We've been asked for a servo pan and tilt mount by a hire firm that rents remote-camera sets to event and film crews. It has to aim a small camera on command. Their units get knocked about in vans and on sets, so their bench must be able to swap either servo with nothing but cross-head screwdrivers. They stock standard-size hobby servos and want two of those used: 40 x 20 mm case, ears drilled on 48 x 10 mm, 25-tooth spline, two ball bearings, 55 g, 300 mm lead. At 6 V these stall at 0.94 N m and 2 A, run at 300 degrees a second unloaded, and turn 180 degrees with the firm's controller.

The camera weighs up to 283 g, is roughly a 50 mm cube and has a 1/4-20 tripod thread in its base. I want the servos' full 300 degrees a second at the empty platform, on both axes. Pan needs at least 160 degrees. Tilt has to go from level to upright one way, and at least 30 degrees the other way. The host panels have a standard servo cut-out with the same 48 x 10 mm holes, and they may be upright, upside down or on their side, always indoors. Keep it under 110 mm tall with the platform level, counting what sits inside the cut-out. Keep it under 180 g without the camera, and let the head turn inside a 120 mm circle, camera and leads aside.

We'd make about 1,000 a year. We're a small plastics workshop: we can take on one new small mould for this, with one slide at most, and one person puts the units together by hand.

---

## What a 283 g camera asks of two servo shafts

The camera weighs 0.283 x 9.81 = 2.8 N. Its middle sits 25 mm above its base, and the camera's seat will be 35.55 mm from the tilt axis, so the lever is 60.5 mm.

- **Holding:** 2.8 N x 0.0605 m = 0.17 N m on the tilt axis. With the host on its side and the platform upright, the pan axis sees the same load. With the head's own parts, the total stays under 0.2 N m.
- **Starting:** as a point mass the camera has 0.283 x 0.0605² = 0.00104 kg m². Reaching 300 deg/s (5.2 rad/s) in 0.1 s takes 0.054 N m more, and up to 0.07 with the camera's own size and the platform counted.
- **Available:** I count a third of stall as steady torque, 0.94 / 3 = 0.31 N m. That covers both.
- **Bearings:** the camera's weight is hardest on the pan servo with the host on its side and the platform level. The camera is then 89 mm beyond the upper bearing, and the two bearings are 7 mm apart, so the upper one takes 2.8 N x (89 + 7) / 7 = 38 N, or about 43 N with the head's own weight. A 6 x 10 mm bearing takes some 200 N at rest, so the servo can carry the head without help.

## Drive and layout

| Choice | Option | Result |
|---|---|---|
| Drive | **Horn straight on the spline** | 300 deg/s and 180 deg, as the servo gives |
| | 2:1 gears with a separate shaft | Twice the torque, which isn't needed; 150 deg/s and 90 deg both fail |
| Tilt servo | **Long side level** | 99.7 mm tall |
| | Standing on end | Pan plate top at 52.35 + 52.8 over the ears + 6.35 platform = 111.5 mm before any clearance; fails |
| Platform | **Carried on one side** | One shaft to line up |
| | Second pivot behind the servo | Another upright and a bearing in line with the spline, to relieve a load that the servo already carries |
| Plates | **ABS** | 158 g in all |
| | Aluminium, same shapes | About 27.5 cm³ of plate weighs 74 g instead of 29 g; about 203 g, fails |

The pan servo is also the base. It drops into the host's cut-out and its ears take the host's screws.

## Keeping the head low and the camera over the pan axis

The pan plate lies on the pan servo's horn. Two posts on it hold the tilt servo by its ears. The tilt axis is 12.6 mm above the posts' soles, which leaves 0.3 mm between the servo case and the heads of the horn screws below it. The posts stand 14 mm to one side of the pan axis and 34 mm to the other, because the servo's shaft is off-centre in its case; so the two axes meet.

The side plate hangs on the tilt servo's horn, and the top plate reaches back from it over the servo. With the platform level, the tripod hole is 2.3 mm from the pan axis.

Both horns have their arms on the diagonals. Under the pan plate, an arm pointing at the near post would lie where that post's screw head has to go.

A straight back edge on the pan plate would give a safety lanyard nothing to hold: the tilt servo lies 1.9 mm above the plate and reaches 1.2 mm past that edge. So an eye with a 5 mm hole stands out behind the servo, 22 mm from the pan axis.

Tilt runs from 95 deg on one side of level to 40 deg on the other. At the 40 deg end the top plate's lower edge is 2 mm above the far post. At the 95 deg end a 50 mm camera clears the panel by about 4 mm.

## Two screws that want the same place in a post

Each post takes two ear screws from the front and one screw from below. The lower ear screw's underside is 6.2 mm above the sole, but a #4 x 1/2 in foot screw rises 7.15 mm, so they would collide. A 3/8 in screw would pass underneath, but with only 3.95 mm of thread, 1.4 diameters.

I keep the longer screw, at 2.5 diameters, and stand it 10.1 mm behind the face that the ear lies on, which leaves 1.9 mm between it and the ear screw's tip. That is the back edge of the post's stem, where the screw couldn't resist a backward push. A sloping heel therefore lengthens the sole to 17.5 mm.

With the host on its side, the camera puts 2.8 N x 73 mm = 0.20 N m on the posts. A pan servo stalled against a blocked camera can ask far more. Say that the platform is level and the camera is caught at half its height, 25 mm to the side of the pan axis: 0.94 / 0.025 = 37.6 N there puts 37.6 x 59 / 48 = 46 N on the near post, 73 mm above the sole, or 3.4 N m. The foot screw, 7.4 mm from the heel's end, then pulls 3.4 / 0.0074 = 460 N, or 7 N/mm² round its thread; ABS shears at over 20. Whether the post and the plate under the screw's head also hold must be shown by a stall test before release.

## A platform from flat plates

The top plate drops over a tab on the side plate, and two flat-head screws enter the side plate's edge. This sets the sheet at 6.35 mm, which leaves 1.8 mm of plastic on each side of a #4 screw. A 3 mm sheet would leave 0.1 mm. The same thickness lets a 9.5 mm horn screw end 3.15 mm into a 3.3 mm horn arm, without coming through.

At stall each horn screw carries about 0.94 / (4 x 0.019) = 12 N sideways.

## Pieces

| Piece | Count | Material | Process, and what it asks |
|---|---|---|---|
| Pan plate | 1 | ABS sheet | Routed; seats and peg holes all cut from one face |
| Side plate | 1 | ABS sheet | Routed, with cutter relief beside the tab; two edge pilots drilled in a jig |
| Top plate | 1 | ABS sheet | Routed and countersunk; relieved slot corners |
| Servo post | 2 | ABS | Injection moulded; 0.5 deg draft, blind pilots, one slide for the sole |
| Cross horn | 2 | PA6 | Bought, 25-tooth |
| Screws #2 and #4 | 16 | Steel | Bought, thread-forming, blunt |
| Centre screw M3 x 6 | 2 | Steel | Bought, with locking patch |
| Servo | 2 | – | Bought complete |

The one mould goes to the posts. Cut from sheet, they would need three edge holes each, 6,000 a year. The plates are flat, and the router makes 1,000 sets without a mould.

## Leads and supply

Each servo keeps its own three-wire lead and plug. Both stalled draw 2 x 2 A x 6 V = 24 W, and the hire firm must confirm that the host fuses and switches the supply. The pan lead stays still. The tilt lead hangs free behind the head, with slack for the pan travel.

## Building it and taking it apart

1. Screw a horn to the pan plate, then stand both posts on its other face and tighten their screws from below. Pegs and seats place them, and the ear holes have 0.85 mm of play all round.
2. Screw the other horn to the side plate and add the top plate.
3. Fix the pan servo to the host. The pan plate will cover its near ear holes.
4. Centre the servo, press the pan plate on and fit the centre screw.
5. Lower the tilt servo between the posts and drive four ear screws.
6. Centre it, press the platform on and fit its centre screw through the side plate.
7. Fit the camera and set the controller's end points.

A tilt servo comes out after five screws. The pan servo needs one more, then the host's four.

## Check against the brief

| Target | Verdict |
|---|---|
| 283 g camera, any mounting | Met on torque: under 0.25 N m to hold and start on tilt and 0.27 on pan, against 0.31 steady. Missed above people until the lanyard is worked out and tested |
| 300 deg/s, empty platform | Met at the servo's rating, 1:1 |
| Pan 160 deg | Met, 180 |
| Tilt level to upright, 30 deg the other way | Met, 95 and 40 |
| Under 110 mm tall | Met, 99.7 |
| Under 180 g | 158 without the lanyard: 48 g plus two 55 g servos. Met if the lanyard stays under 22 g |
| 120 mm turning circle | Met, 104 |
| Standard cut-out, 1/4-20 thread | Met; 6.75 mm hole. The camera's screw and the host's four are not supplied |
| Servo swap with screwdrivers | Met, if the host's four screws are cross-head too |
| One mould, one slide | Met |
| 1,000 a year, by one person | Met: 20 a week, 18 screws in each |
| Indoors | Met; ABS softens only above 80 °C |
| Knocks in hire use | Not shown. To be tested before release, at a drop height that the hire firm must name |

These weak spots stay open, and above all the camera must not fall on anyone:

- There is no brake, so the camera can drop when the power goes. The hire firm must say whether it may; if not, each axis needs a brake for 0.2 N m.
- There are no stops on the frame. About 4 deg past its end point the platform hits the far post, so the controller's limits matter. The firm must confirm that they outlast a servo swap, or the side plate needs a stop.
- A pull on the camera reaches the top plate's two screws nearly tenfold: they sit 3.2 mm from the edge that the plate pries on, and the camera 30.7 mm. Under an upside-down panel a failure here or at a horn drops the camera on whoever is below, so before release a steel safety lanyard, not yet in the model, must tie both the camera itself and the pan plate to the host and keep camera and head up in a drop test. The pan plate has its eye. Still to be worked out are a hold on the camera besides its tripod thread, an anchor on the host, both of which the hire firm must name, and a length with slack for full pan and tilt. The lanyard adds weight and can snag.
- The horn screws hold by only 1.4 diameters, and threads formed in plastic wear with each refit. How many swaps the ear threads last must be tested, and spare posts supplied to suit.
- Changing a post means lifting the head off, because the panel and the pan servo block the driver. It still takes only screwdrivers.
- The free tilt lead leaves its case on the side where the camera tips to upright, so it can snag: it needs a clip on the pan plate, not yet in the model.

design.py (build123d, millimetres) builds the pieces and their assembly, and ends with product, the parts list, where each made piece names the folder of its shop programs. Its other words: bodies: what moves as one, the first standing still; joints: a tree, each at 0 in the pose drawn; couples: gears, screws, belts and cables; cables: drawn only; order: each copy with the way it comes from, and how far; show: about six seconds of the product at work; stands: false if it is held, hung or bolted down; mounted: what a wall, door or bench holds; carries: the load of its use; yearly: how many are made in a year; spec: the ratings, loads, sizes and flows of such a product; drives: what moves each axis; tools: tool points with their payload. Part 1 of 2:

FILE: design.py
"""Direct-drive pan and tilt mount for two standard hobby servos, for a camera of up to 283 g."""

from math import acos, atan2, cos, degrees, pi, radians, sin, tan

from build123d import *


# ---------------------------------------------------------------- pose and travel
PAN_POSE = 30
PAN_TRAVEL = 180  # with wide pulses; 1 to 2 ms give the middle 90
TILT_POSE = 2
TILT_TRAVEL = 135
TILT_PAST_UPRIGHT = 5  # the other end then stops 2 mm short of the far post
PAYLOAD_KG = 0.283

# ---------------------------------------------------------------- plates: ABS sheet, grained on the outer face
SHEET = 6.35
ACCESS_D = 10  # passes the horn's centre screw and its driver
CLEAR_2, CLEAR_4 = 2.6, 3.3  # clearance holes for #2 and #4 screws
PILOT_4 = 2.3  # a #4 screw forms its thread in this
PILOT_MOUTH = 3  # lead-in of a pilot

LOBE_AT, LOBE_R = 10.7, 7.5  # side plate: a lobe over each arm of the horn
SCALLOP_AT, SCALLOP_R = 16.3, 4
WINDOW_AT, WINDOW_D = 17.6, 10
SHOULDER, SHOULDER_W = 29.2, 29.4  # the top plate's underside from the tilt axis
TAB_W, TAB_LEAD = 12.5, 0.3
TAB_SHORT = 0.3  # in a thin sheet too the tab stays under the camera's seat
TAB_RELIEF_R = 1.6  # cutter's run-out in the tab's flanks
EDGE_PILOT_DEPTH = 8.5

TOP_L, TOP_W, TOP_R = 44.45, 31.75, 2.6
TOP_LIP = 5.6  # short edge to the middle of the slot
SLOT_L, SLOT_W = 12.9, 6.8  # still takes the tab if the sheet is 0.3 over size
SLOT_RELIEF_R = 0.8  # the cutter runs into each corner to clear the tab's edges
TOP_SCREW_PITCH = 21.2
SINK_D, SINK_ANGLE = 6.5, 82
CAMERA_AT, CAMERA_D = 27.5, 6.75  # from the slot; clears a 1/4-20 UNC tripod screw

PAN_W, PAN_NOSE = 34, 39.3  # pan plate: width, and length from the pan axis toward the far post
PAN_TAPER_FROM, PAN_NOSE_FRONT, PAN_NOSE_R = 13, 7, 1
PAN_NOSE_BACK = 12.5  # the nose is wider at the back, under the far post's heel
PAN_TAIL, PAN_TAIL_R = 19.5, 4
PAN_EYE_AT, PAN_EYE_R, PAN_EYE_D, PAN_EYE_ROOT_R = 22, 5.5, 5, 2  # for a safety lanyard; its hole lies clear behind the tilt servo
SEAT_DEPTH, SEAT_PLAY, SEAT_R, SEAT_RUN_OUT = 0.8, 0.4, 1.6, 1.2  # flat pockets in the grain that clock the posts
PEG_HOLE_D, PEG_HOLE_DEPTH, PEG_HOLE_MOUTH = 4, 2.5, 4.6  # blind, in each seat; it locates the post's peg

# ---------------------------------------------------------------- servo posts: moulded ABS
POST_W, POST_D, POST_H = 6.2, 10.1, 22.8
POST_AXIS = 12.6  # tilt axis above the post's foot: the servo clears the heads of the horn screws
POST_PARTING, PARTING_STEP = 7.3, 0.1  # parting line, from the face that the ear lies on, and the step that it leaves down each side
POST_DRAFT, POST_EDGE_R = 0.5, 0.3
POST_FLOOR_R = 0.5  # round the floor of each pocket and pilot
GATE_W, GATE_T, GATE_STUB = 2.4, 1.2, 0.15  # what is left of the gate, on top at the parting line
EAR_PILOT_DEPTH = 7.4  # blind: 0.6 past the screw's tip, and 1.6 of plastic short of the foot pilot
FOOT_L, HEEL_H, HEEL_END_H = 17.5, 9, 3  # a sloping heel lengthens the sole, so that the screw holds forward and backward
FOOT_PILOT_AT = POST_D  # 0.5 from the middle of what the sole bears on; its screw passes 1.9 behind the lower ear screw
FOOT_PILOT_DEPTH = 7.8  # the screw enters 7.15 (2.5 d)
FOOT_BOSS_D, FOOT_BOSS_H = 5.7, 9.4  # keeps two screw diameters of plastic round it
PEG_AT, PEG_D, PEG_H, PEG_LEAD = 4, 3.8, 2, 0.4  # too thick for the screw's hole: a post that is turned round can't seat
CORE_W, CORE_R = 2.8, 0.8  # three pockets even the walls
BACK_CORE_H, BACK_CORE_FLOOR = 4.6, 2  # between the ear pilots, from the back
HEEL_CORE_FLOOR, HEEL_SOLE = 12.7, 2  # a trough behind the boss leaves the heel two cheeks
TOE_CORE_AT, TOE_CORE_H = 3.4, 2.8  # under the lower ear pilot, from the front
POST_SETBACK = 8.3  # the ears' seats lie this far in front of the pan axis; the two axes meet

# ---------------------------------------------------------------- cross horn: bought, for the 25-tooth servo spline
HORN_T, ARM_TIP_R, ARM_HUB_R, ARM_ROOT_R = 3.3, 4.6, 7, 5  # the screws' tips end inside the arms
ARMS = ((23, 19.4), (21.2, 18.5))  # long and short pair: reach, outer hole
ARM_HOLE_D, ARM_HOLE_PITCH, ARM_HOLES = 1.7, 3.2, 4  # inner holes
HUB_D, HUB_H, HUB_WEB, HUB_RECESS_D = 9.6, 6.3, 1.3, 6.6
HORN_TURN = 45  # the arms lie on the plates' diagonals

# ---------------------------------------------------------------- screws: shank, pitch, length, head across, head high
# The kit's screws are ASME B18.6.4 type B: blunt, and never longer than their nominal length.
HORN_SCREW = (2.2, 0.8, 9.5, 4.2, 1.6)  # #2 x 3/8 in, pan head; the kit's length, which bites 3.15 (1.4 d) in the horn
EAR_SCREW = (2.8, 1.1, 9.5, 6.2, 1.8)  # #4 x 3/8 in, truss head
POST_SCREW = (2.8, 1.1, 12.7, 5.5, 2)  # #4 x 1/2 in, pan head
TOP_SCREW = (2.8, 1.1, 12.7, 5.5, 0)  # #4 x 1/2 in, 82 deg flat head
CENTRE_SCREW = (3, 0.5, 6, 5.6, 2)  # M3; its locking patch keeps it tight on the plastic horn
CASE_SCREW = (2, 0.4, 26, 3.3, 2)  # M2, part of the servo

# ---------------------------------------------------------------- standard servo: bought complete
# Its origin is on the output's axis under the ears; the lead leaves at +x.
CASE_L, CASE_W, CASE_R, CASE_WALL = 40, 19.8, 1.5, 1
CASE_MID = -10  # middle of the case
BOTTOM_Z, COVER_SEAM_Z, DECK_Z, SHOULDER_Z = -26.5, -24.8, -4.6, 6.1
SEAM, ROOF_INSET, ROOF_STEP = 0.1, 0.6, 0.5
HOOD_END, HOOD_W, HOOD_Z = -23.7, 17, 9.9  # raised cover over the gears
BOSS_D = 18.2  # its round end, which swells past its sides
LABEL_AT, LABEL_L, LABEL_W, LABEL_DEPTH = -16.1, 14, 15.8, 0.4  # recess in its top
COLLAR_D, COLLAR_Z = 13, 11.4  # round the output
PATCH_L, PATCH_DEPTH = 3.3, 0.1  # flats at the corners of the upper case
EARS_L, EAR_W, EAR_T, EAR_R = 52.8, 18.6, 2.7, 1
EAR_PITCH_L, EAR_PITCH_W = 48, 10
EAR_HOLE_D, EAR_GAP = 4.5, 3.2
RIB_W, RIB_H, RIB_TIP_H = 1.3, 1.9, 0.6
CORNER_L, CORNER_W, CORNER_BOSS_D = 35.2, 15.2, 3.5  # pattern of the case screws
NOTCH, NOTCH_DEPTH = 4.2, 0.8  # their seats in the bottom cover
GROMMET_W, GROMMET_H, GROMMET_OUT, LEAD_Z = 6, 2.4, 0.8, -24.5
WIRE_D = 1.2
SPLINE_D, SPLINE_ROOT_D, SPLINE_TEETH, SPLINE_Z = 5.9, 5.4, 25, (12, 15.6)  # standard 25T spline
HORN_Z = SPLINE_Z[0] + HUB_H

STALL_NM, SPEED = 0.94, 300  # at 6 V: stall torque, and deg/s without load
DECK_T, CEILING_Z, RIM_W, RIM_H, STUD_D = 1.4, 5.4, 0.5, 0.8, 2
# Four spur stages from the motor on, 278:1: module, pinion's teeth, wheel's teeth, profile shift
STAGES = ((0.25, 10, 62, 0.4), (0.3, 10, 50, 0.4), (0.4, 10, 35, 0.4), (0.4, 16, 41, 0.2))
PINION_Z = ((-5, -2.7), (-4.3, -0.7), (2.4, 6.2), (-0.6, 3.6))
WHEEL_Z = ((-4.3, -2.8), (-2.6, -1), (3.6, 6), (-0.4, 3.2))
BACKLASH, PRESSURE_ANGLE, RUN = 0.04, 20, 0.04  # RUN: play of what turns
MIDDLE_PIN_X = -STAGES[3][0] * (STAGES[3][1] + STAGES[3][2]) / 2
MOTOR_X = MIDDLE_PIN_X - STAGES[0][0] * (STAGES[0][1] + STAGES[0][2]) / 2
PIN_D, PIN_BOSS_D, MIDDLE_PIN_Z, END_PIN_Z = 1.5, 4, (DECK_Z - DECK_T, 8.6), (-1.6, 8.6)  # the middle pin stands on the motor's cradle, clear of the can
DOME_D, DOME_BORE, DOME_Z, DRUM_D = 5.6, 4, 0.6, 8.4  # the end pin stands over the motor's pinion
SHAFT_D, SHAFT_HUB_D, SPLINE_THREAD = 6, 7.2, 6.5
BEARING_D, BEARING_T, BALL_D, BALLS = 10, 2.5, 1.2, 9  # MR106
BEARING_Z = (WHEEL_Z[3][0], 6.6)  # inside the output gear, and in the upper case
ORING_CORD, ORING_SQUEEZE, ORING_Z = 1, 0.15, 9.85  # the ring is drawn free, and its seat squeezes it onto the shaft
LUG_R, LUG_W, LUG_H, STOP_ANGLE = (5.4, 7.6), 1.8, 1.5, 114
MOTOR_D, MOTOR_L, MOTOR_NOSE_D, MOTOR_SHAFT_D, ARMATURE_D = 17, 17, 4, 1.5, 11
POT_W, POT_H, POT_SHAFT_D, POT_FLATS, POT_SHAFT_TOP = 11, 5, 3, 1.8, 5.6
TAG_Y, TAG_H, POT_TAG_X, POT_TAG_H = 5, 1.6, 4, 1.5  # solder tags of motor and potentiometer
BOARD_X, BOARD_W, BOARD_T, BOARD_Z = (-10.6, 8.8), 17.4, 0.8, -21.6
PLUG_L, PLUG_W, PLUG_T, PLUG_PITCH = 14, 8, 2.6, 2.54  # three sockets at 0.1 in

LEVEL = 90 - TILT_POSE
TILT_FROM = -TILT_POSE - TILT_PAST_UPRIGHT
SPLINE_STEP = 360 / SPLINE_TEETH
UNDER_DECK = DECK_Z - DECK_T
CASE_END = CASE_MID + CASE_L / 2
CASE_THREAD = BOTTOM_Z + NOTCH_DEPTH + CASE_SCREW[2] + 1.5 - DECK_Z
CORNERS = [(CASE_MID + sx * CORNER_L / 2, sy * CORNER_W / 2) for sx in (-1, 1) for sy in (-1, 1)]
SOCKET_H = SPLINE_Z[1] - SPLINE_Z[0]
KEY_Z = BEARING_Z[0] + BEARING_T + 0.2
BALL_CIRCLE = (BEARING_D + SHAFT_D) / 4
POST_XS = [-CASE_MID + side * EAR_PITCH_L / 2 for side in (-1, 1)]  # on the pan plate
EAR_PILOT_ZS = [POST_AXIS + side * EAR_PITCH_W / 2 for side in (-1, 1)]  # on a post
BASE = (Align.CENTER, Align.CENTER, Align.MIN)
HANG = (Align.CENTER, Align.CENTER, Align.MAX)


def polar(radius, angle):
    return radius * cos(radians(angle)), radius * sin(radians(angle))


def horn_holes(turn):
    """The four outer holes of a horn whose long arms lie at that angle."""
    return [polar(ARMS[k % 2][1], turn + 90 * k) for k in range(4)]


# ================================================================ the kit's own pieces
def side_plate_outline(relieved=True):
    lobe, hollow = Vector(-LOBE_AT, LOBE_AT), Vector(0, SCALLOP_AT)
    gap = hollow - lobe
    flank = degrees(atan2(gap.Y, gap.X) + acos((LOBE_R + SCALLOP_R) / gap.length))  # normal of the line from lobe to scallop
    corner = Vector(SHOULDER, SHOULDER_W / 2)
    reach = corner - Vector(LOBE_AT, LOBE_AT)
    slant = degrees(atan2(reach.Y, reach.X) + acos(LOBE_R / reach.length))  # normal of the edge from lobe to shoulder
    on_lobe, in_hollow = lobe + polar(LOBE_R, flank), hollow - polar(SCALLOP_R, flank)
    with BuildSketch() as outline:
        with BuildLine():
            ThreePointArc((SCALLOP_R - SCALLOP_AT, 0), Vector(-SCALLOP_AT, 0) + polar(SCALLOP_R, (90 - flank) / 2), (-in_hollow.Y, -in_hollow.X))
            Line((-in_hollow.Y, -in_hollow.X), (-on_lobe.Y, -on_lobe.X))
            ThreePointArc((-on_lobe.Y, -on_lobe.X), lobe + polar(LOBE_R, 135), on_lobe)
            Line(on_lobe, in_hollow)
            ThreePointArc(in_hollow, (0, SCALLOP_AT - SCALLOP_R), (-in_hollow.X, in_hollow.Y))
            Line((-in_hollow.X, in_hollow.Y), (-on_lobe.X, on_lobe.Y))
            crown = ThreePointArc((-on_lobe.X, on_lobe.Y), (LOBE_AT, LOBE_AT + LOBE_R), Vector(LOBE_AT, LOBE_AT) + polar(LOBE_R, slant))
            tip = SHOULDER + SHEET - TAB_SHORT
            Polyline(crown @ 1, corner, (SHOULDER, TAB_W / 2), (tip - TAB_LEAD, TAB_W / 2), (tip, TAB_W / 2 - TAB_LEAD), (tip, 0), (SCALLOP_R - SCALLOP_AT, 0))
        make_face()
        if relieved:
            with Locations((SHOULDER + TAB_RELIEF_R, TAB_W / 2)):
                Circle(TAB_RELIEF_R, mode=Mode.SUBTRACT)
        mirror(about=Plane.XZ)
    return outline.sketch


def make_side_plate():
    """Smooth face on z = 0, tilt axis at the origin, tab toward +x."""
    with BuildPart() as plate:
        extrude(side_plate_outline(), amount=SHEET, dir=(0, 0, 1))
        Hole(ACCESS_D / 2)
        with Locations((WINDOW_AT, 0)):
            Hole(WINDOW_D / 2)
        with Locations(*horn_holes(-HORN_TURN)):
            Hole(CLEAR_2 / 2)
        with Locations(Plane.YZ.offset(SHOULDER)):
            with Locations((-TOP_SCREW_PITCH / 2, SHEET / 2), (TOP_SCREW_PITCH / 2, SHEET / 2)):
                CounterSinkHole(PILOT_4 / 2, PILOT_MOUTH / 2, EDGE_PILOT_DEPTH, 90)
    return plate.part


def top_plate_outline():
    with BuildSketch() as outline:
        with Locations((TOP_L / 2 - TOP_LIP, 0)):
            RectangleRounded(TOP_L, TOP_W, TOP_R)
    return outline.sketch


def top_plate_slot():
    with BuildSketch() as slot:
        Rectangle(SLOT_W, SLOT_L)
        inset = 1.3 * SLOT_RELIEF_R  # each circle just takes in its corner
        with GridLocations(SLOT_W - inset, SLOT_L - inset, 2, 2):
            Circle(SLOT_RELIEF_R)
    return slot.sketch


def make_top_plate():
    """Smooth face on z = 0, slot at the origin, free end toward +x."""
    with BuildPart() as plate:
        extrude(top_plate_outline(), amount=SHEET)
        extrude(top_plate_slot(), amount=SHEET, mode=Mode.SUBTRACT)
        with Locations((CAMERA_AT, 0)):
            Hole(CAMERA_D / 2)
        with Locations((0, -TOP_SCREW_PITCH / 2, SHEET), (0, TOP_SCREW_PITCH / 2, SHEET)):
            CounterSinkHole(CLEAR_4 / 2, SINK_D / 2, SHEET, SINK_ANGLE)
    return plate.part


def pan_plate_outline():
    with BuildSketch() as outline:
        Polygon((-PAN_TAIL, -PAN_W / 2), (PAN_TAPER_FROM, -PAN_W / 2), (PAN_NOSE, -PAN_NOSE_FRONT), (PAN_NOSE, PAN_NOSE_BACK), (PAN_TAPER_FROM, PAN_W / 2), (-PAN_TAIL, PAN_W / 2), align=None)
        corners = outline.vertices().sort_by_distance((PAN_NOSE, -PAN_NOSE_FRONT, 0))
        fillet(corners[1:], PAN_TAIL_R)
        fillet(outline.vertices().sort_by_distance(corners[0])[0], PAN_NOSE_R)
        Rectangle(2 * PAN_EYE_R, PAN_EYE_AT, align=(Align.CENTER, Align.MIN))
        with Locations((0, PAN_EYE_AT)):
            Circle(PAN_EYE_R)
        fillet(outline.vertices().sort_by_distance((0, PAN_W / 2, 0))[:2], PAN_EYE_ROOT_R)
    return outline.sketch


def post_seat(x):
    with BuildSketch() as seat:
        with Locations((x, FOOT_L / 2 - POST_SETBACK)):
            RectangleRounded(POST_W + SEAT_PLAY, FOOT_L + 2 * SEAT_RUN_OUT, SEAT_R)
    return seat.sketch


def make_pan_plate():
    """Smooth face on z = 0, pan axis at the origin."""
    with BuildPart() as plate:
        extrude(pan_plate_outline(), amount=SHEET, dir=(0, 0, 1))
        for x in POST_XS:
            extrude(Pos(Z=SHEET) * post_seat(x), amount=-SEAT_DEPTH, mode=Mode.SUBTRACT)
        Hole(ACCESS_D / 2)
        with Locations(*horn_holes(HORN_TURN)):
            Hole(CLEAR_2 / 2)
        with Locations((0, PAN_EYE_AT)):
            Hole(PAN_EYE_D / 2)
        with Locations(*[(x, FOOT_PILOT_AT - POST_SETBACK) for x in POST_XS]):
            Hole(CLEAR_4 / 2)
        with Locations(*[(x, PEG_AT - POST_SETBACK, SHEET - SEAT_DEPTH) for x in POST_XS]):
            CounterSinkHole(PEG_HOLE_D / 2, PEG_HOLE_MOUTH / 2, PEG_HOLE_DEPTH, SINK_ANGLE)
    return plate.part


def post_section(y, height=POST_H, step=0.0):
    """The sole is flat; sides and top draw in from the parting line."""
    draft = abs(y - POST_PARTING) * tan(radians(POST_DRAFT))
    with BuildSketch(Plane.XZ.offset(-y)) as section:
        Rectangle(POST_W - 2 * (draft + step), height - draft, align=(Align.CENTER, Align.MIN))
        fillet(section.vertices().group_by(Axis.Y)[-1], POST_EDGE_R)
    return section.sketch


def post_pocket(z, height, mouth, floor):
    """A pocket along y, which narrows from its mouth to its floor."""
    with BuildPart(mode=Mode.PRIVATE) as pocket:
        for y in (mouth, floor):
            draft = abs(y - mouth) * tan(radians(POST_DRAFT))
            with BuildSketch(Plane.XZ.offset(-y)):
                with Locations((0, z)):
                    RectangleRounded(CORE_W - 2 * draft, height - 2 * draft, CORE_R)
        loft(ruled=True)
        fillet(pocket.faces().sort_by_distance((0, floor, z))[0].edges(), POST_FLOOR_R)
    return pocket.part


def post_pilot(mouth, inward, depth):
    """A blind pilot with its lead-in; it tapers, and has its nominal size at half depth."""
    taper, lead = depth / 2 * tan(radians(POST_DRAFT)), (PILOT_MOUTH - PILOT_4) / 2
    with BuildPart(mode=Mode.PRIVATE) as pilot:
        with Locations(Plane(mouth, z_dir=inward)):
            Cone(PILOT_4 / 2 + taper, PILOT_4 / 2 - taper, depth, align=BASE)
            Cone(PILOT_MOUTH / 2, PILOT_4 / 2, lead, align=BASE)
        fillet(pilot.edges().sort_by(Axis(mouth, inward))[-1], POST_FLOOR_R)
    return pilot.part


def post_front_hollows():
    return [*[post_pilot((0, 0, z), (0, 1, 0), EAR_PILOT_DEPTH) for z in EAR_PILOT_ZS], post_pocket(TOE_CORE_AT, TOE_CORE_H, 0, POST_PARTING)]


def post_back_hollows():
    return [post_pocket(POST_AXIS, BACK_CORE_H, POST_D, BACK_CORE_FLOOR), post_pocket(HEEL_SOLE + FOOT_BOSS_H / 2, FOOT_BOSS_H, FOOT_L, HEEL_CORE_FLOOR)]


def post_foot_pilot():
    return post_pilot((0, FOOT_PILOT_AT, 0), (0, 0, 1), FOOT_PILOT_DEPTH)


def make_servo_post():
    """Sole on z = 0; the servo's ear lies on y = 0."""
    with BuildPart() as post:
        loft([post_section(y, step=PARTING_STEP) for y in (0, POST_PARTING)], ruled=True)
        loft([post_section(y) for y in (POST_PARTING, POST_D)], ruled=True)
        loft([post_section(POST_D, HEEL_H), post_section(FOOT_L, HEEL_END_H)], ruled=True)
        with Locations((0, FOOT_PILOT_AT, 0)):
            Cylinder(FOOT_BOSS_D / 2, FOOT_BOSS_H, align=BASE)
        with Locations(Plane((0, PEG_AT, 0), z_dir=(0, 0, -1))):
            Cone(PEG_D / 2, PEG_D / 2 - PEG_H * tan(radians(POST_DRAFT)), PEG_H, align=BASE)
        chamfer(post.edges().group_by(Axis.Z)[0], PEG_LEAD)
        with Locations((0, POST_PARTING, POST_H)):
            Box(GATE_W, GATE_T, 2 * GATE_STUB)
        add([*post_front_hollows(), *post_back_hollows(), post_foot_pilot()], mode=Mode.SUBTRACT)
    return post.part


# ================================================================ bought with the kit
def spline_outline(play=0.0):
    with BuildSketch() as outline:
        Polygon(*[polar((SPLINE_ROOT_D if k % 2 else SPLINE_D) / 2 + play, 180 * k / SPLINE_TEETH) for k in range(2 * SPLINE_TEETH)], align=None)
    return outline.sketch


def make_cross_horn():
    """The face that the plate lies on is z = 0; the long arms lie along x."""
    with BuildPart() as horn:
        with BuildSketch() as cross:
            for k in range(4):
                tip = Vector(polar(ARMS[k % 2][0] - ARM_TIP_R, 90 * k))
                flanks = [90 * k + side * degrees(acos((ARM_HUB_R - ARM_TIP_R) / tip.length)) for side in (-1, 1)]
                Polygon(polar(ARM_HUB_R, flanks[0]), tip + polar(ARM_TIP_R, flanks[0]), tip + polar(ARM_TIP_R, flanks[1]), polar(ARM_HUB_R, flanks[1]), (0, 0), align=None)
                with Locations(tip):
                    Circle(ARM_TIP_R)
            fillet(cross.vertices().sort_by_distance((0, 0, 0))[:4], ARM_ROOT_R)
            with Locations(*[polar(ARMS[k % 2][1] - n * ARM_HOLE_PITCH, 90 * k) for k in range(4) for n in range(ARM_HOLES)]):
                Circle(ARM_HOLE_D / 2, mode=Mode.SUBTRACT)
        extrude(amount=-HORN_T)
        Cylinder(HUB_D / 2, HUB_H, align=HANG)
        CounterBoreHole(CENTRE_SCREW[0] / 2 + 0.1, HUB_RECESS_D / 2, HUB_H - SOCKET_H - HUB_WEB)
        extrude(Pos(Z=-HUB_H) * spline_outline(0.02), amount=SOCKET_H, mode=Mode.SUBTRACT)
        with Locations((0, 0, -HUB_H)):
            Cone(SPLINE_D / 2 + 0.2, SPLINE_ROOT_D / 2 - 0.05, 0.5, align=BASE, mode=Mode.SUBTRACT)
    return horn.part


def make_screw(size, rim=0.5):
    """Cross-recessed and blunt; the head bears on z = 0 (a flat head's top lies there). rim: the upright share of the head's height."""
    d, _, length, head_d, head_h = size
    tip = [(d / 2, 0.1 * d - length), (0.4 * d, -length)]
    with BuildPart() as screw:
        with BuildSketch(Plane.XZ):
            with BuildLine():
                if head_h:
                    Polyline((head_d / 2, rim * head_h), (head_d / 2, 0), (d / 2, 0), *tip, (0, -length), (0, head_h), (0.1 * d, head_h))
                    TangentArc((0.1 * d, head_h), (head_d / 2, rim * head_h), tangent=(1, 0))
                else:
                    Polyline((0, 0), (head_d / 2, 0), (d / 2, (d - head_d) / 2 / tan(radians(SINK_ANGLE / 2))), *tip, (0, -length), close=True)
            make_face()
        revolve(axis=Axis.Z)
        for plane in (Plane.XZ, Plane.YZ):
            with BuildSketch(plane):
                Polygon((-0.55 * d, head_h), (-0.15 * d, head_h - 0.55 * d), (0.15 * d, head_h - 0.55 * d), (0.55 * d, head_h), align=None)
            extrude(amount=0.11 * d, both=True, mode=Mode.SUBTRACT)
    return screw.part


def make_horn_screw():
    return make_screw(HORN_SCREW)


def make_ear_screw():
    return make_screw(EAR_SCREW, rim=0.2)


def make_post_screw():
    return make_screw(POST_SCREW)


def make_top_screw():
    return make_screw(TOP_SCREW)


# ================================================================ the servo, part by part
def case_outline(z, inset=0.0):
    with BuildSketch(Plane.XY.offset(z)) as outline:
        with Locations((CASE_MID, 0)):
            RectangleRounded(CASE_L - 2 * inset, CASE_W - 2 * inset, CASE_R - inset)
    return outline.sketch


def case_room(z, inset=0.0):
    """The room between the walls and the four screw bosses."""
    with BuildSketch(Plane.XY.offset(z)) as room:
        with Locations((CASE_MID, 0)):
            Rectangle(CASE_L - 2 * (CASE_WALL + inset), CASE_W - 2 * (CASE_WALL + inset))
            with GridLocations(CORNER_L + CORNER_BOSS_D, CORNER_W + CORNER_BOSS_D, 2, 2):
                RectangleRounded(2 * (CORNER_BOSS_D + inset), 2 * (CORNER_BOSS_D + inset), CORNER_BOSS_D / 2 + inset, mode=Mode.SUBTRACT)
    return room.sketch


def tip_radius(stage, wheel):
    module, pinion_teeth, wheel_teeth, shift = STAGES[stage]
    return module * (wheel_teeth / 2 + 1 - shift if wheel else pinion_teeth / 2 + 1 + shift)


def make_servo_upper_case():
    with BuildPart() as case:
        extrude(case_outline(DECK_Z), amount=SHOULDER_Z - DECK_Z)
        chamfer(case.edges().group_by(Axis.Z)[0], SEAM)
        with Locations((CASE_MID, 0, DECK_Z)):
            with GridLocations(CASE_L - PATCH_L, CASE_W, 2, 2):
                Box(PATCH_L, 2 * PATCH_DEPTH, -DECK_Z, align=BASE, mode=Mode.SUBTRACT)
        extrude(case_outline(SHOULDER_Z, ROOF_INSET), amount=ROOF_STEP)
        with BuildSketch(Plane.XY.offset(SHOULDER_Z)):  # hood over the gears, round at the output
            with Locations((HOOD_END / 2, 0)):
                Rectangle(-HOOD_END, HOOD_W)
            Circle(BOSS_D / 2)
        extrude(amount=HOOD_Z - SHOULDER_Z)
        with Locations((LABEL_AT, 0, HOOD_Z)):
            Box(LABEL_L, LABEL_W, LABEL_DEPTH, align=HANG, mode=Mode.SUBTRACT)
        with Locations((0, 0, HOOD_Z)):
            Cylinder(COLLAR_D / 2, COLLAR_Z - HOOD_Z, align=BASE)
        chamfer(case.edges().group_by(Axis.Z)[-1], 0.4)
        with BuildSketch():  # ears, their holes open to the ends
            with Locations((CASE_MID, 0)):
                RectangleRounded(EARS_L, EAR_W, EAR_R)
                with GridLocations(EAR_PITCH_L, EAR_PITCH_W, 2, 2):
                    Circle(EAR_HOLE_D / 2, mode=Mode.SUBTRACT)
                with GridLocations(EARS_L, EAR_PITCH_W, 2, 2):
                    Rectangle(EAR_HOLE_D, EAR_GAP, mode=Mode.SUBTRACT)
        extrude(amount=EAR_T)
        with BuildSketch(Plane.XZ):  # a rib on each ear
            with Locations((CASE_MID, EAR_T)):
                half = [(EARS_L / 2, 0), (EARS_L / 2, RIB_TIP_H), (CASE_L / 2, RIB_H)]
                Polygon(*half, *[(-x, z) for x, z in reversed(half)], align=None)
        extrude(amount=RIB_W / 2, both=True)

        # Gear room
        extrude(case_room(DECK_Z), amount=CEILING_Z - DECK_Z, mode=Mode.SUBTRACT)
        with Locations((MIDDLE_PIN_X, 0, CEILING_Z)):
            Cylinder(tip_radius(2, True) + 0.3, WHEEL_Z[2][1] + 0.4 - CEILING_Z, align=BASE, mode=Mode.SUBTRACT)
        with Locations((HOOD_END + 0.7, 0, CEILING_Z)):
            Box(-HOOD_END - 0.7 - COLLAR_D / 2, HOOD_W - 2 * CASE_WALL, HOOD_Z - 1.3 - CEILING_Z, align=(Align.MIN, Align.CENTER, Align.MIN), mode=Mode.SUBTRACT)
        for x, low in ((MIDDLE_PIN_X, WHEEL_Z[2][1] + 0.1), (MOTOR_X, PINION_Z[2][1] + 0.1)):
            with Locations((x, 0, low)):
                Cylinder(PIN_BOSS_D / 2, HOOD_Z - CASE_WALL - low, align=BASE)
                Cylinder(PIN_D / 2, END_PIN_Z[1] - low, align=BASE, mode=Mode.SUBTRACT)
        with Locations((0, 0, CEILING_Z)):
            Cylinder(BEARING_D / 2, BEARING_Z[1] + BEARING_T - CEILING_Z, align=BASE, mode=Mode.SUBTRACT)
            Cylinder(SHAFT_D / 2 + ORING_CORD - ORING_SQUEEZE, ORING_Z + 0.6 * ORING_CORD - CEILING_Z, align=BASE, mode=Mode.SUBTRACT)
            Cylinder(SHAFT_D / 2 + RUN, COLLAR_Z - CEILING_Z, align=BASE, mode=Mode.SUBTRACT)
            with PolarLocations(sum(LUG_R) / 2 + 0.3, 2, -STOP_ANGLE, 4 * STOP_ANGLE):  # the output gear's lug ends on these
                Box(LUG_R[1] - LUG_R[0], LUG_W, CEILING_Z - WHEEL_Z[3][1] - 0.3, align=HANG)
        with Locations(*[(x, y, DECK_Z) for x, y in CORNERS]):
            Cylinder(CASE_SCREW[0] / 2, CASE_THREAD, align=BASE, mode=Mode.SUBTRACT)
    return case.part


def lead_window():
    """Half in the middle case and half in the cover, it traps the grommet's waist."""
    with BuildPart(mode=Mode.PRIVATE) as window:
        with Locations((CASE_END - CASE_WALL, 0, LEAD_Z)):
            Box(4 * CASE_WALL, GROMMET_W - 1, GROMMET_H - 0.4)
    return window.part


def make_servo_middle_case():
    with BuildPart() as case:
        extrude(case_outline(COVER_SEAM_Z), amount=DECK_Z - COVER_SEAM_Z)
        chamfer(case.edges().group_by(Axis.Z)[0] + case.edges().group_by(Axis.Z)[-1], SEAM)
        add(lead_window(), mode=Mode.SUBTRACT)

        # Bay for motor and board, and the gear deck with its rim
        extrude(case_room(COVER_SEAM_Z), amount=UNDER_DECK - COVER_SEAM_Z, mode=Mode.SUBTRACT)
        extrude(case_room(DECK_Z), amount=RIM_H)
        extrude(case_room(DECK_Z, RIM_W), amount=RIM_H, mode=Mode.SUBTRACT)
        with BuildSketch(Plane.XY.offset(UNDER_DECK)):  # cradle of the motor; the board lies under its edge
            with Locations((MOTOR_X + MOTOR_D / 2, 0)):
                Rectangle(5 * CASE_WALL, CASE_W - CASE_WALL)
            with Locations((MOTOR_X, 0)):
                Circle(MOTOR_D / 2, mode=Mode.SUBTRACT)
        extrude(amount=BOARD_Z + BOARD_T - UNDER_DECK)
        with Locations((0, 0, UNDER_DECK)):  # cheeks with a catch each hold the potentiometer
            with GridLocations(0, POT_W + CASE_WALL / 2, 1, 2):
                Box(POT_W - 2, 1.5 * CASE_WALL, POT_H + CASE_WALL, align=HANG)
            Box(POT_W, POT_W, POT_H, align=HANG, mode=Mode.SUBTRACT)
        with Locations((0, 0, DECK_Z)):  # stub for the lower bearing
            Cylinder(SHAFT_D / 2 + 0.3, BEARING_Z[0] - DECK_Z, align=BASE)
            Cylinder(SHAFT_D / 2, BEARING_Z[0] + BEARING_T - DECK_Z, align=BASE)
            Hole(POT_SHAFT_D / 2 + RUN)
        with Locations((MOTOR_X, 0, DECK_Z)):
            Cylinder(DOME_D / 2, DOME_Z - DECK_Z, align=BASE)
        with Locations((MOTOR_X, 0, UNDER_DECK)):
            Cylinder(DOME_BORE / 2, PINION_Z[0][1] + 0.3 - UNDER_DECK, align=BASE, mode=Mode.SUBTRACT)
        with Locations((MIDDLE_PIN_X, 0, DECK_Z)):  # the first wheel reaches into the dome
            Cylinder(tip_radius(0, True) + 0.15, WHEEL_Z[0][1] + 0.2 - DECK_Z, align=BASE, mode=Mode.SUBTRACT)
            Cylinder(PIN_BOSS_D / 2, WHEEL_Z[0][0] - RUN - DECK_Z, align=BASE)
        for x, (low, high) in ((MIDDLE_PIN_X, MIDDLE_PIN_Z), (MOTOR_X, END_PIN_Z)):
            with Locations((x, 0, low)):
                Cylinder(PIN_D / 2, high - low, align=BASE, mode=Mode.SUBTRACT)
        with Locations(*CORNERS):
            Hole(CASE_SCREW[0] / 2 + 0.1)
    return case.part


def make_servo_bottom_cover():
    with BuildPart() as cover:
        extrude(case_outline(BOTTOM_Z), amount=COVER_SEAM_Z - BOTTOM_Z)
        chamfer(cover.edges().group_by(Axis.Z)[-1], SEAM)
        fillet(cover.edges().group_by(Axis.Z)[0], 0.4)
        with Locations((CASE_MID, 0, BOTTOM_Z)):
            with GridLocations(CASE_L - NOTCH, CASE_W - NOTCH, 2, 2):
                Box(NOTCH, NOTCH, NOTCH_DEPTH, align=BASE, mode=Mode.SUBTRACT)
        extrude(case_room(COVER_SEAM_Z), amount=RIM_H)  # rim and tray
        extrude(case_room(BOTTOM_Z + CASE_WALL, RIM_W), amount=COVER_SEAM_Z + RIM_H - BOTTOM_Z, mode=Mode.SUBTRACT)
        with Locations((MOTOR_X, 0, BOTTOM_Z + CASE_WALL)):  # studs under the motor and the board
            with GridLocations(MOTOR_D - 3 * STUD_D, 0, 2, 1):
                Cylinder(STUD_D / 2, UNDER_DECK - MOTOR_L - BOTTOM_Z - CASE_WALL, align=BASE)
        with Locations((0, 0, BOTTOM_Z + CASE_WALL)):
            with GridLocations(0, BOARD_W - 2 * STUD_D, 1, 2):
                Cylinder(STUD_D / 2, BOARD_Z - BOTTOM_Z - CASE_WALL, align=BASE)
        with Locations((CASE_END - CASE_WALL - 1, 0, LEAD_Z)):
            Box(2, GROMMET_W, GROMMET_H, mode=Mode.SUBTRACT)
        add(lead_window(), mode=Mode.SUBTRACT)
        with Locations(*CORNERS):
            Hole(CASE_SCREW[0] / 2 + 0.1)
    return cover.part


def make_servo_grommet():
    with BuildPart() as grommet:
        for x, length, waist in ((CASE_END, GROMMET_OUT, False), (CASE_END - CASE_WALL, CASE_WALL, True), (CASE_END - CASE_WALL - GROMMET_OUT, GROMMET_OUT, False)):
            with BuildSketch(Plane.YZ.offset(x)):
                with Locations((0, LEAD_Z)):
                    RectangleRounded(GROMMET_W - waist, GROMMET_H - 0.4 * waist, 0.2 if waist else 0.6)
                    SlotOverall(3 * WIRE_D + 0.15, WIRE_D + 0.1, mode=Mode.SUBTRACT)
            extrude(amount=length)
    return grommet.part


def make_servo_case_screw():
    return make_screw(CASE_SCREW, rim=0.65)


def make_servo_centre_screw():
    return make_screw(CENTRE_SCREW)


def teeth(stage, wheel):
    """Involute teeth of a stage's wheel or pinion at their height, one tooth on +x."""
    module, pinion_teeth, wheel_teeth, shift = STAGES[stage]
    count, shift, (low, high) = (wheel_teeth, -shift, WHEEL_Z[stage]) if wheel else (pinion_teeth, shift, PINION_Z[stage])
    alpha, pitch, tip = radians(PRESSURE_ANGLE), module * count / 2, tip_radius(stage, wheel)
    base, root = pitch * cos(alpha), tip - 2.25 * module
    start = max(base, root)

    def half(radius):
        roll = acos(min(base / radius, 1))
        return degrees((module * (pi / 2 + 2 * shift * tan(alpha)) - BACKLASH / 2) / (2 * pitch) + tan(alpha) - alpha - tan(roll) + roll)

    with BuildPart(mode=Mode.PRIVATE) as gear:
        with BuildSketch(Plane.XY.offset(low)):
            with BuildLine():
                edges = []
                for k in range(count):
                    at, step = 360 * k / count, 360 / count
                    for side in (-1, 1):
                        edges.append(Edge.make_three_point_arc(*[polar(r, at + side * half(r)) for r in (start, 0.6 * start + 0.4 * tip, tip)]))
                        if root < start:
                            edges.append(Edge.make_line(polar(root, at + side * half(start)), polar(start, at + side * half(start))))
                    edges.append(Edge.make_line(polar(tip, at - half(tip)), polar(tip, at + half(tip))))
                    edges.append(Edge.make_line(polar(root, at + half(start)), polar(root, at + step - half(start))))
                add(edges)
            make_face()
        extrude(amount=high - low, dir=(0, 0, 1))
    return gear.part


def make_servo_motor_pinion():
    with BuildPart() as gear:
        add(teeth(0, False))
        with Locations((0, 0, PINION_Z[0][1])):
            Hole(MOTOR_SHAFT_D / 2)
    return gear.part


def make_servo_first_wheel():  # moulded round the teeth of its pinion
    with BuildPart() as gear:
        add(teeth(0, True))
        add(teeth(1, False), mode=Mode.SUBTRACT)
    return gear.part


def make_servo_first_pinion():
    with BuildPart() as gear:
        add(teeth(1, False))
        Hole((PIN_D + RUN) / 2)
    return gear.part


def make_servo_second_gear():  # its hollow drum sits over the deck's dome
    with BuildPart() as gear:
        add(teeth(1, True))
        with Locations((0, 0, WHEEL_Z[1][1])):
            Cylinder(DRUM_D / 2, PINION_Z[2][0] - WHEEL_Z[1][1], align=BASE)
        add(teeth(2, False))
        with Locations((0, 0, DOME_Z + RUN)):
            Cylinder(DOME_D / 2 + 0.3, DOME_Z - DECK_Z, align=HANG, mode=Mode.SUBTRACT)
        Hole((PIN_D + RUN) / 2)
    return gear.part


def make_servo_third_gear():
    with BuildPart() as gear:
        add(teeth(2, True))
        add(teeth(3, False))
        Hole((PIN_D + RUN) / 2)
    return gear.part


def pot_key(z):
    with BuildSketch(Plane.XY.offset(z)) as key:
        Circle(POT_SHAFT_D / 2)
        Rectangle(POT_SHAFT_D, POT_FLATS, mode=Mode.INTERSECT)
    return key.sketch


def make_servo_output_gear():
    with BuildPart() as gear:
        add(teeth(3, True))
        with Locations((0, 0, WHEEL_Z[3][1])):
            Cylinder(SHAFT_HUB_D / 2, BEARING_Z[1] - WHEEL_Z[3][1], align=BASE)
            Cylinder(SHAFT_D / 2, SPLINE_Z[0] - 0.2 - WHEEL_Z[3][1], align=BASE)
            with Locations((sum(LUG_R) / 2, 0)):
                Box(LUG_R[1] - LUG_R[0], LUG_W, LUG_H, align=BASE)
        extrude(Pos(Z=SPLINE_Z[0] - 0.2) * spline_outline(), amount=SOCKET_H + 0.2)
        with Locations((0, 0, BEARING_Z[0])):
            Cylinder(BEARING_D / 2, BEARING_T, align=BASE, mode=Mode.SUBTRACT)
            Cylinder(BEARING_D / 2 - 0.7, KEY_Z - BEARING_Z[0], align=BASE, mode=Mode.SUBTRACT)
        extrude(pot_key(KEY_Z), amount=POT_SHAFT_TOP + 0.2 - KEY_Z, mode=Mode.SUBTRACT)
        with Locations((0, 0, SPLINE_Z[1])):
            Hole(CENTRE_SCREW[0] / 2, SPLINE_THREAD)
    return gear.part


def make_servo_pin(ends):
    with BuildPart() as pin:
        with Locations((0, 0, ends[0])):
            Cylinder(PIN_D / 2, ends[1] - ends[0], align=BASE)
        chamfer(pin.edges().filter_by(GeomType.CIRCLE), 0.15)
    return pin.part


def make_servo_bearing_inner():  # one solid with its balls, and without their cage
    with BuildPart() as ring:
        Cylinder(BALL_CIRCLE - 0.4, BEARING_T, align=BASE)
        with Locations((0, 0, BEARING_T / 2)):
            with PolarLocations(BALL_CIRCLE, BALLS):
                Sphere(BALL_D / 2)
        Hole(SHAFT_D / 2)
    return ring.part


def make_servo_bearing_outer():
    with BuildPart() as ring:
        Cylinder(BEARING_D / 2, BEARING_T, align=BASE)
        Hole(BALL_CIRCLE + 0.4)
        with Locations((0, 0, BEARING_T / 2)):
            Torus(BALL_CIRCLE, BALL_D / 2 + 0.01, mode=Mode.SUBTRACT)
    return ring.part


def make_servo_shaft_seal():
    with BuildPart() as ring:
        Torus((SHAFT_D + ORING_CORD) / 2, ORING_CORD / 2)
    return ring.part


def make_servo_motor_can():  # with magnets and end cap; its front face is z = 0
    with BuildPart() as can:
        Cylinder(MOTOR_D / 2, MOTOR_L, align=HANG)
        fillet(can.edges().group_by(Axis.Z)[-1], 0.6)
        Cylinder(MOTOR_NOSE_D / 2, PINION_Z[0][0] - 0.2 - UNDER_DECK, align=BASE)
        with Locations((0, 0, -1)):
            Cylinder(ARMATURE_D / 2 + 0.3, MOTOR_L - 2.5, align=HANG, mode=Mode.SUBTRACT)
        Hole((MOTOR_SHAFT_D + RUN) / 2)
        with Locations((0, -TAG_Y, -MOTOR_L), (0, TAG_Y, -MOTOR_L)):
            Box(1.5, 0.4, TAG_H, align=HANG)
    return can.part


def make_servo_armature():  # three poles and a commutator
    with BuildPart() as armature:
        with Locations((0, 0, -MOTOR_L)):
            Cylinder(MOTOR_SHAFT_D / 2, MOTOR_L + PINION_Z[0][1] - UNDER_DECK, align=BASE)
        with Locations((0, 0, -1.1)):
            Cylinder(MOTOR_SHAFT_D, MOTOR_L - 2.7, align=HANG)
        with BuildSketch(Plane.XY.offset(-2)):
            Circle(ARMATURE_D / 2)
            with PolarLocations(ARMATURE_D / 2, 3):
                Rectangle(ARMATURE_D / 2, 1.2, mode=Mode.SUBTRACT)
        extrude(amount=7 - MOTOR_L)
    return armature.part


def make_servo_potentiometer():  # 5 kilohm; its top is z = 0
    with BuildPart() as pot:
        with BuildSketch():
            RectangleRounded(POT_W, POT_W, 1)
        extrude(amount=-POT_H)
        Hole((POT_SHAFT_D + RUN) / 2, POT_H - 1)
        with Locations((POT_TAG_X, 0, -POT_H)):
            with GridLocations(0, PLUG_PITCH, 1, 3):
                Box(0.4, 1, POT_TAG_H, align=HANG)
    return pot.part


def make_servo_potentiometer_shaft():
    with BuildPart() as shaft:
        with Locations((0, 0, KEY_Z)):
            Cylinder(POT_SHAFT_D / 2, KEY_Z - (UNDER_DECK - POT_H + 1 + RUN), align=HANG)
        extrude(pot_key(KEY_Z), amount=POT_SHAFT_TOP - KEY_Z)
    return shaft.part


def make_servo_board():  # underside on z = 0; one solid with its chip resistors and capacitors, and without tracks
    with BuildPart() as board:
        with BuildSketch():
            with Locations((sum(BOARD_X) / 2, 0)):
                Rectangle(BOARD_X[1] - BOARD_X[0], BOARD_W)
            with Locations(*CORNERS[2:]):
                Rectangle(CORNER_BOSS_D + 0.2, CORNER_BOSS_D + 0.2, mode=Mode.SUBTRACT)
        extrude(amount=BOARD_T)
        with Locations((-2.5, 0, BOARD_T)):
            with GridLocations(1.8, BOARD_W - 4, 6, 2):
                Box(0.8, 1.6, 0.5, align=BASE)
    return board.part


def make_chip(length, width, pins, pitch):  # small-outline package with its legs
    with BuildPart() as chip:
        Box(length, width, 1.5, align=BASE)
        with GridLocations(pitch, 0, pins // 2, 1):
            Box(pitch / 3, width + 1.6, 0.4, align=BASE)
    return chip.part


def make_servo_capacitor():  # tantalum, case B
    with BuildPart() as capacitor:
        Box(2.8, 3.5, 1.9, align=BASE)
    return capacitor.part


def make_servo_plug():  # the wires enter at x = 0
    with BuildPart() as plug:
        Box(PLUG_L, PLUG_W, PLUG_T, align=(Align.MIN, Align.CENTER, Align.MIN))
        chamfer(plug.edges().filter_by(Axis.X).group_by(Axis.Z)[-1], 0.6)  # the key
        for x, size in ((0, WIRE_D + 0.3), (PLUG_L, 0.9)):
            with Locations((x, 0, PLUG_T / 2)):
                with GridLocations(0, PLUG_PITCH, 1, 3):
                    Box(PLUG_L - 4, size, size, mode=Mode.SUBTRACT)
    return plug.part


# ================================================================ where everything stands
FLIP = Rot(180, 0, 0)
PAN_SERVO = Pos(Z=CASE_SCREW[4] - NOTCH_DEPTH - BOTTOM_Z)  # on the heads of its case screws
PAN_PLATE = PAN_SERVO * Pos(Z=HORN_Z) * Rot(Z=PAN_POSE)
POSTS = [PAN_PLATE * Pos(x, -POST_SETBACK, SHEET - SEAT_DEPTH) for x in POST_XS]
TILT_SERVO = PAN_PLATE * Location(Plane((0, -POST_SETBACK, SHEET - SEAT_DEPTH + POST_AXIS), x_dir=(-1, 0, 0), z_dir=(0, -1, 0)))
SIDE_PLATE = TILT_SERVO * Pos(Z=HORN_Z) * Rot(Z=-TILT_POSE)
TOP_PLATE = SIDE_PLATE * Location(Plane((SHOULDER, 0, SHEET / 2), x_dir=(0, 0, -1), z_dir=(1, 0, 0)))
SERVOS = (PAN_SERVO, TILT_SERVO)
HORNS = (PAN_PLATE * Rot(Z=HORN_TURN), SIDE_PLATE * Rot(Z=-HORN_TURN))
SINK_DROP = (SINK_D - TOP_SCREW[3]) / 2 / tan(radians(SINK_ANGLE / 2))  # the flat heads lie this far under the camera's seat
# Each horn goes on the spline tooth that puts the servo's neutral nearest the middle of the travel.
OUTPUT_ANGLES = [horn + SPLINE_STEP * round((wanted - horn) / SPLINE_STEP)
                 for horn, wanted in ((PAN_POSE + HORN_TURN, PAN_POSE), (-TILT_POSE - HORN_TURN, TILT_FROM + TILT_TRAVEL / 2))]
PLUGS = (Pos(52, 0, 0), Pos(-22, 46, 0) * Rot(Z=-90))


def train(servo, angle):
    """Places of output gear, third, second and first gear and motor pinion, with their teeth in mesh."""
    xs, places = (0, MIDDLE_PIN_X, MOTOR_X, MIDDLE_PIN_X, MOTOR_X), [servo * Rot(Z=angle)]
    for k, (_, pinion_teeth, wheel_teeth, _) in enumerate(reversed(STAGES)):
        toward = 180 if xs[k + 1] < xs[k] else 0
        angle = (toward + 180 + (180 - (angle - toward) * wheel_teeth) / pinion_teeth) % 360
        places.append(servo * Pos(X=xs[k + 1]) * Rot(Z=angle))
    return places


TRAINS = [train(servo, angle) for servo, angle in zip(SERVOS, OUTPUT_ANGLES)]

if __name__ == "__main__":
    def each(piece, places, offset=Pos()):
        return [place * offset * piece for place in places]

    def on_servos(piece, *offsets):
        return [servo * offset * piece for servo in SERVOS for offset in offsets or [Pos()]]

    outputs, thirds, seconds, firsts, rotors = zip(*TRAINS)
    assembly = Compound(children=[
        PAN_PLATE * make_pan_plate(),  # Pan plate-1
        SIDE_PLATE * make_side_plate(),  # Side plate-1
        TOP_PLATE * make_top_plate(),  # Top plate-1
        *each(make_servo_post(), POSTS),  # Servo post
        *each(make_cross_horn(), HORNS),  # Cross horn
        *each(make_horn_screw(), [horn * Pos(x, y, SHEET) for horn in HORNS for x, y in horn_holes(0)]),  # Horn screw
        *each(make_post_screw(), POSTS, Pos(0, FOOT_PILOT_AT, SEAT_DEPTH - SHEET) * FLIP),  # Post screw
        *each(make_ear_screw(), [post * Pos(0, -EAR_T, z) for post in POSTS for z in EAR_PILOT_ZS], Rot(X=90)),  # Ear screw
        *each(make_top_screw(), [TOP_PLATE * Pos(0, side * TOP_SCREW_PITCH / 2, SHEET - SINK_DROP) for side in (-1, 1)]),  # Top screw
        *each(make_servo_centre_screw(), HORNS, Pos(Z=SOCKET_H + HUB_WEB - HUB_H)),  # Centre screw
        *on_servos(make_servo_upper_case()),  # Servo upper case
        *on_servos(make_servo_middle_case()),  # Servo middle case
        *on_servos(make_servo_bottom_cover()),  # Servo bottom cover
        *on_servos(make_servo_grommet()),  # Servo grommet
        *on_servos(make_servo_case_screw(), *[Pos(x, y, BOTTOM_Z + NOTCH_DEPTH) * FLIP for x, y in CORNERS]),  # Servo case screw
        *on_servos(make_servo_motor_can(), Pos(MOTOR_X, 0, UNDER_DECK)),  # Servo motor can
        *each(make_servo_armature(), rotors, Pos(Z=UNDER_DECK)),  # Servo armature
        *each(make_servo_motor_pinion(), rotors),  # Servo motor pinion
        *each(make_servo_first_wheel(), firsts),  # Servo first wheel
        *each(make_servo_first_pinion(), firsts),  # Servo first pinion
        *each(make_servo_second_gear(), seconds),  # Servo second gear
        *each(make_servo_third_gear(), thirds),  # Servo third gear
        *each(make_servo_output_gear(), outputs),  # Servo output gear
        *on_servos(make_servo_pin(MIDDLE_PIN_Z), Pos(X=MIDDLE_PIN_X)),  # Servo middle pin
        *on_servos(make_servo_pin(END_PIN_Z), Pos(X=MOTOR_X)),  # Servo end pin
        *on_servos(make_servo_bearing_inner(), *[Pos(Z=z) for z in BEARING_Z]),  # Servo bearing inner ring
        *on_servos(make_servo_bearing_outer(), *[Pos(Z=z) for z in BEARING_Z]),  # Servo bearing outer ring
        *on_servos(make_servo_shaft_seal(), Pos(Z=ORING_Z)),  # Servo shaft seal
        *on_servos(make_servo_potentiometer(), Pos(Z=UNDER_DECK)),  # Servo potentiometer
        *each(make_servo_potentiometer_shaft(), outputs),  # Servo potentiometer shaft
        *on_servos(make_servo_board(), Pos(Z=BOARD_Z)),  # Servo board
        *on_servos(make_chip(5, 4.4, 16, 0.65), Pos(-4.5, 0, BOARD_Z + BOARD_T)),  # Servo control chip
        *on_servos(make_chip(4.9, 3.9, 8, 1.27), *[Pos(-4.5, y, BOARD_Z) * FLIP for y in (-5, 5)]),  # Servo bridge transistors
        *on_servos(make_servo_capacitor(), Pos(0.6, 0, BOARD_Z + BOARD_T)),  # Servo capacitor
        *each(make_servo_plug(), PLUGS),  # Servo plug
    ])


# ================================================================ the product
def point(place, x=0.0, y=0.0, z=0.0):
    return [round(v, 4) for v in (place * Pos(x, y, z)).position]


def way(place, x=0.0, y=0.0, z=1.0):
    return [round(v, 6) for v in ((place * Pos(x, y, z)).position - place.position).normalized()]


def copies(name, *numbers):
    return [f"{name}-{n}" for n in numbers]


def screw_entry(name, size, finish, forming=True):
    d, pitch, length, _, head_h = size
    thread = {"male": True, "d": d, "pitch": -pitch if forming else pitch, "from": [0, 0, 0 if head_h else -0.6 * d], "to": [0, 0, -length]}
    return {"bought": name, "material": "steel", "finish": finish, "threads": [thread]}


def tapped(size, x, y, mouth, end):
    return {"male": False, "d": size[0], "pitch": size[1], "from": [x, y, mouth], "to": [x, y, end]}


SERVO = "hobby servo standard 55 g, metal gears, two ball bearings, 25-tooth spline, 6 V 2 A, 0.94 N m"
SHEET_FINISH, CASE_FINISH = "#3c3c3e plastic", "#2f3133 plastic"
# Each servo is bought complete. Material, finish, grams and copies of its parts are estimates that add up to its 55 g
SERVO_PARTS = {
    "Servo upper case": ("PA6-GF30", CASE_FINISH, 4.8, 1),
    "Servo middle case": ("PA6-GF30", CASE_FINISH, 6.5, 1),
    "Servo bottom cover": ("PA6-GF30", CASE_FINISH, 1.3, 1),
    "Servo grommet": ("rubber", "black rubber", 0.1, 1),
    "Servo case screw": ("steel", "nickel", 0.7, 4),
    "Servo motor can": ("steel", "zinc steel", 13.5, 1),
    "Servo armature": ("steel", "copper", 6.3, 1),
    "Servo motor pinion": ("brass", "brass", 0.06, 1),
    "Servo first wheel": ("acetal (POM)", "white plastic", 0.35, 1),
    "Servo first pinion": ("steel C45", "steel", 0.17, 1),
    "Servo second gear": ("steel C45", "steel", 3.1, 1),
    "Servo third gear": ("alloy steel 42CrMo4", "blackened steel", 3.7, 1),
    "Servo output gear": ("alloy steel 42CrMo4", "steel", 6.6, 1),
    "Servo middle pin": ("steel", "steel", 0.2, 1),
    "Servo end pin": ("steel", "steel", 0.15, 1),
    "Servo bearing inner ring": ("steel", "steel", 0.3, 2),
    "Servo bearing outer ring": ("steel", "steel", 0.3, 2),
    "Servo shaft seal": ("rubber NBR", "black rubber", 0.02, 1),
    "Servo potentiometer": ("PBT-GF30", "black plastic", 0.9, 1),
    "Servo potentiometer shaft": ("brass", "brass", 0.8, 1),
    "Servo board": ("FR4", "green plastic", 0.6, 1),
    "Servo control chip": ("epoxy", "black plastic", 0.1, 1),
    "Servo bridge transistors": ("epoxy", "black plastic", 0.08, 2),
    "Servo capacitor": ("epoxy", "yellow plastic", 0.06, 1),
}
SERVO_THREADS = {
    "Servo upper case": [tapped(CASE_SCREW, x, y, DECK_Z, DECK_Z + CASE_THREAD) for x, y in CORNERS],
    "Servo case screw": screw_entry("", CASE_SCREW, "", forming=False)["threads"],
    "Servo output gear": [tapped(CENTRE_SCREW, 0, 0, SPLINE_Z[1], SPLINE_Z[1] - SPLINE_THREAD)],
}
AXES = (("pan", "base", "head"), ("tilt", "head", "platform"))  # joint, the servo's body, its output's body
SPINDLES = ("third gear", "second gear", "first gear", "motor")


def servo_copies(n):
    return [f"{name}-{(n - 1) * count + k + 1}" for name, (*_, count) in SERVO_PARTS.items() for k in range(count)]


def output_copies(n):
    """The lower bearing's outer ring and the upper one's inner ring turn with the output."""
    return [f"Servo output gear-{n}", f"Servo potentiometer shaft-{n}", f"Servo bearing outer ring-{2 * n - 1}", f"Servo bearing inner ring-{2 * n}"]


def spindle_copies(n):
    """For each spindle, the copy with its pinion first and the one with its wheel last."""
    return [[f"Servo third gear-{n}"], [f"Servo second gear-{n}"], [f"Servo first pinion-{n}", f"Servo first wheel-{n}"], [f"Servo motor pinion-{n}", f"Servo armature-{n}"]]


def fixed_copies(n):
    return [c for c in servo_copies(n) if c not in output_copies(n) + sum(spindle_copies(n), [])]


def servo_wires(servo, body, plug, run):
    """One servo's wiring. run: the lead's way outside, as body, place, direction and the direction across its three wires."""
    def at(x, y, z, *direction):
        return [body, point(servo, x, y, z), way(servo, *direction)]

    wires = []
    for k, colour in zip((-1, 0, 1), ("black", "red", "yellow")):
        y = k * WIRE_D
        inside = [at(-1, y, BOARD_Z - WIRE_D / 2, 1, 0, 0), at(CASE_END - CASE_WALL - GROMMET_OUT - 1, y, LEAD_Z, 1, 0, 0), at(CASE_END + GROMMET_OUT + 1, y, LEAD_Z, 1, 0, 0)]
        outside = [[on, point(Pos(Vector(place) + Vector(across).normalized() * y)), way(Pos(), *direction)] for on, place, direction, across in run]
        wires.append({"d": WIRE_D, "finish": f"{colour} plastic", "through": [*inside, *outside, ["base", point(plug, 0, k * PLUG_PITCH, PLUG_T / 2), way(plug, 1, 0, 0)]]})
        wires.append({"d": 0.6, "finish": "white plastic", "through": [at(POT_TAG_X, k * PLUG_PITCH, UNDER_DECK - POT_H - POT_TAG_H, 0, 0, -1), at(POT_TAG_X + 1, k * PLUG_PITCH, BOARD_Z + BOARD_T, 0, 0, -1)]})
    for y, colour in ((-TAG_Y, "black"), (TAG_Y, "red")):
        under_can = [at(MOTOR_X + x, y, UNDER_DECK - MOTOR_L - TAG_H / 2, 1, 0, 0) for x in (0.75, MOTOR_D / 3)]  # level from the tag, then up past the can's rim
        wires.append({"d": 0.9, "finish": f"{colour} plastic", "through": [*under_can, at(BOARD_X[0] + 2, y, BOARD_Z - 0.45, 1, 0, 0)]})
    return wires


PAN_LEAD = [("base", (22, 0, 2.8), (1, 0, 0), (0, 1, 0.3)), ("base", (42, 0, 1.6), (1, 0, -0.06), (0, 1, 0))]
TILT_LEAD = [
    ("head", point(TILT_SERVO, 30.5, 1.5, -27.5), way(TILT_SERVO, 1, 0.25, -0.45), way(TILT_SERVO, 0, 1, 0.3)),
    ("head", point(TILT_SERVO, 38, 8, -39), way(TILT_SERVO, 0.3, 0.6, -0.8), way(TILT_SERVO, 0.3, 0.7, 0.6)),
    ("base", (-49, 58, 14), (0.3, 0.8, -0.55), (-0.8, 0, -0.5)),
    ("base", (-34, 72, 2.5), (1, 0, -0.25), (0, 1, 0)),
    ("base", (-22, 58, PLUG_T / 2), (0, -1, 0), (1, 0, 0)),
]
JOINT_AXES = (way(PAN_SERVO), way(TILT_SERVO, z=-1))

product = {
    "name": "SPT100 direct-drive servo pan and tilt mount",
    "yearly": 1000,
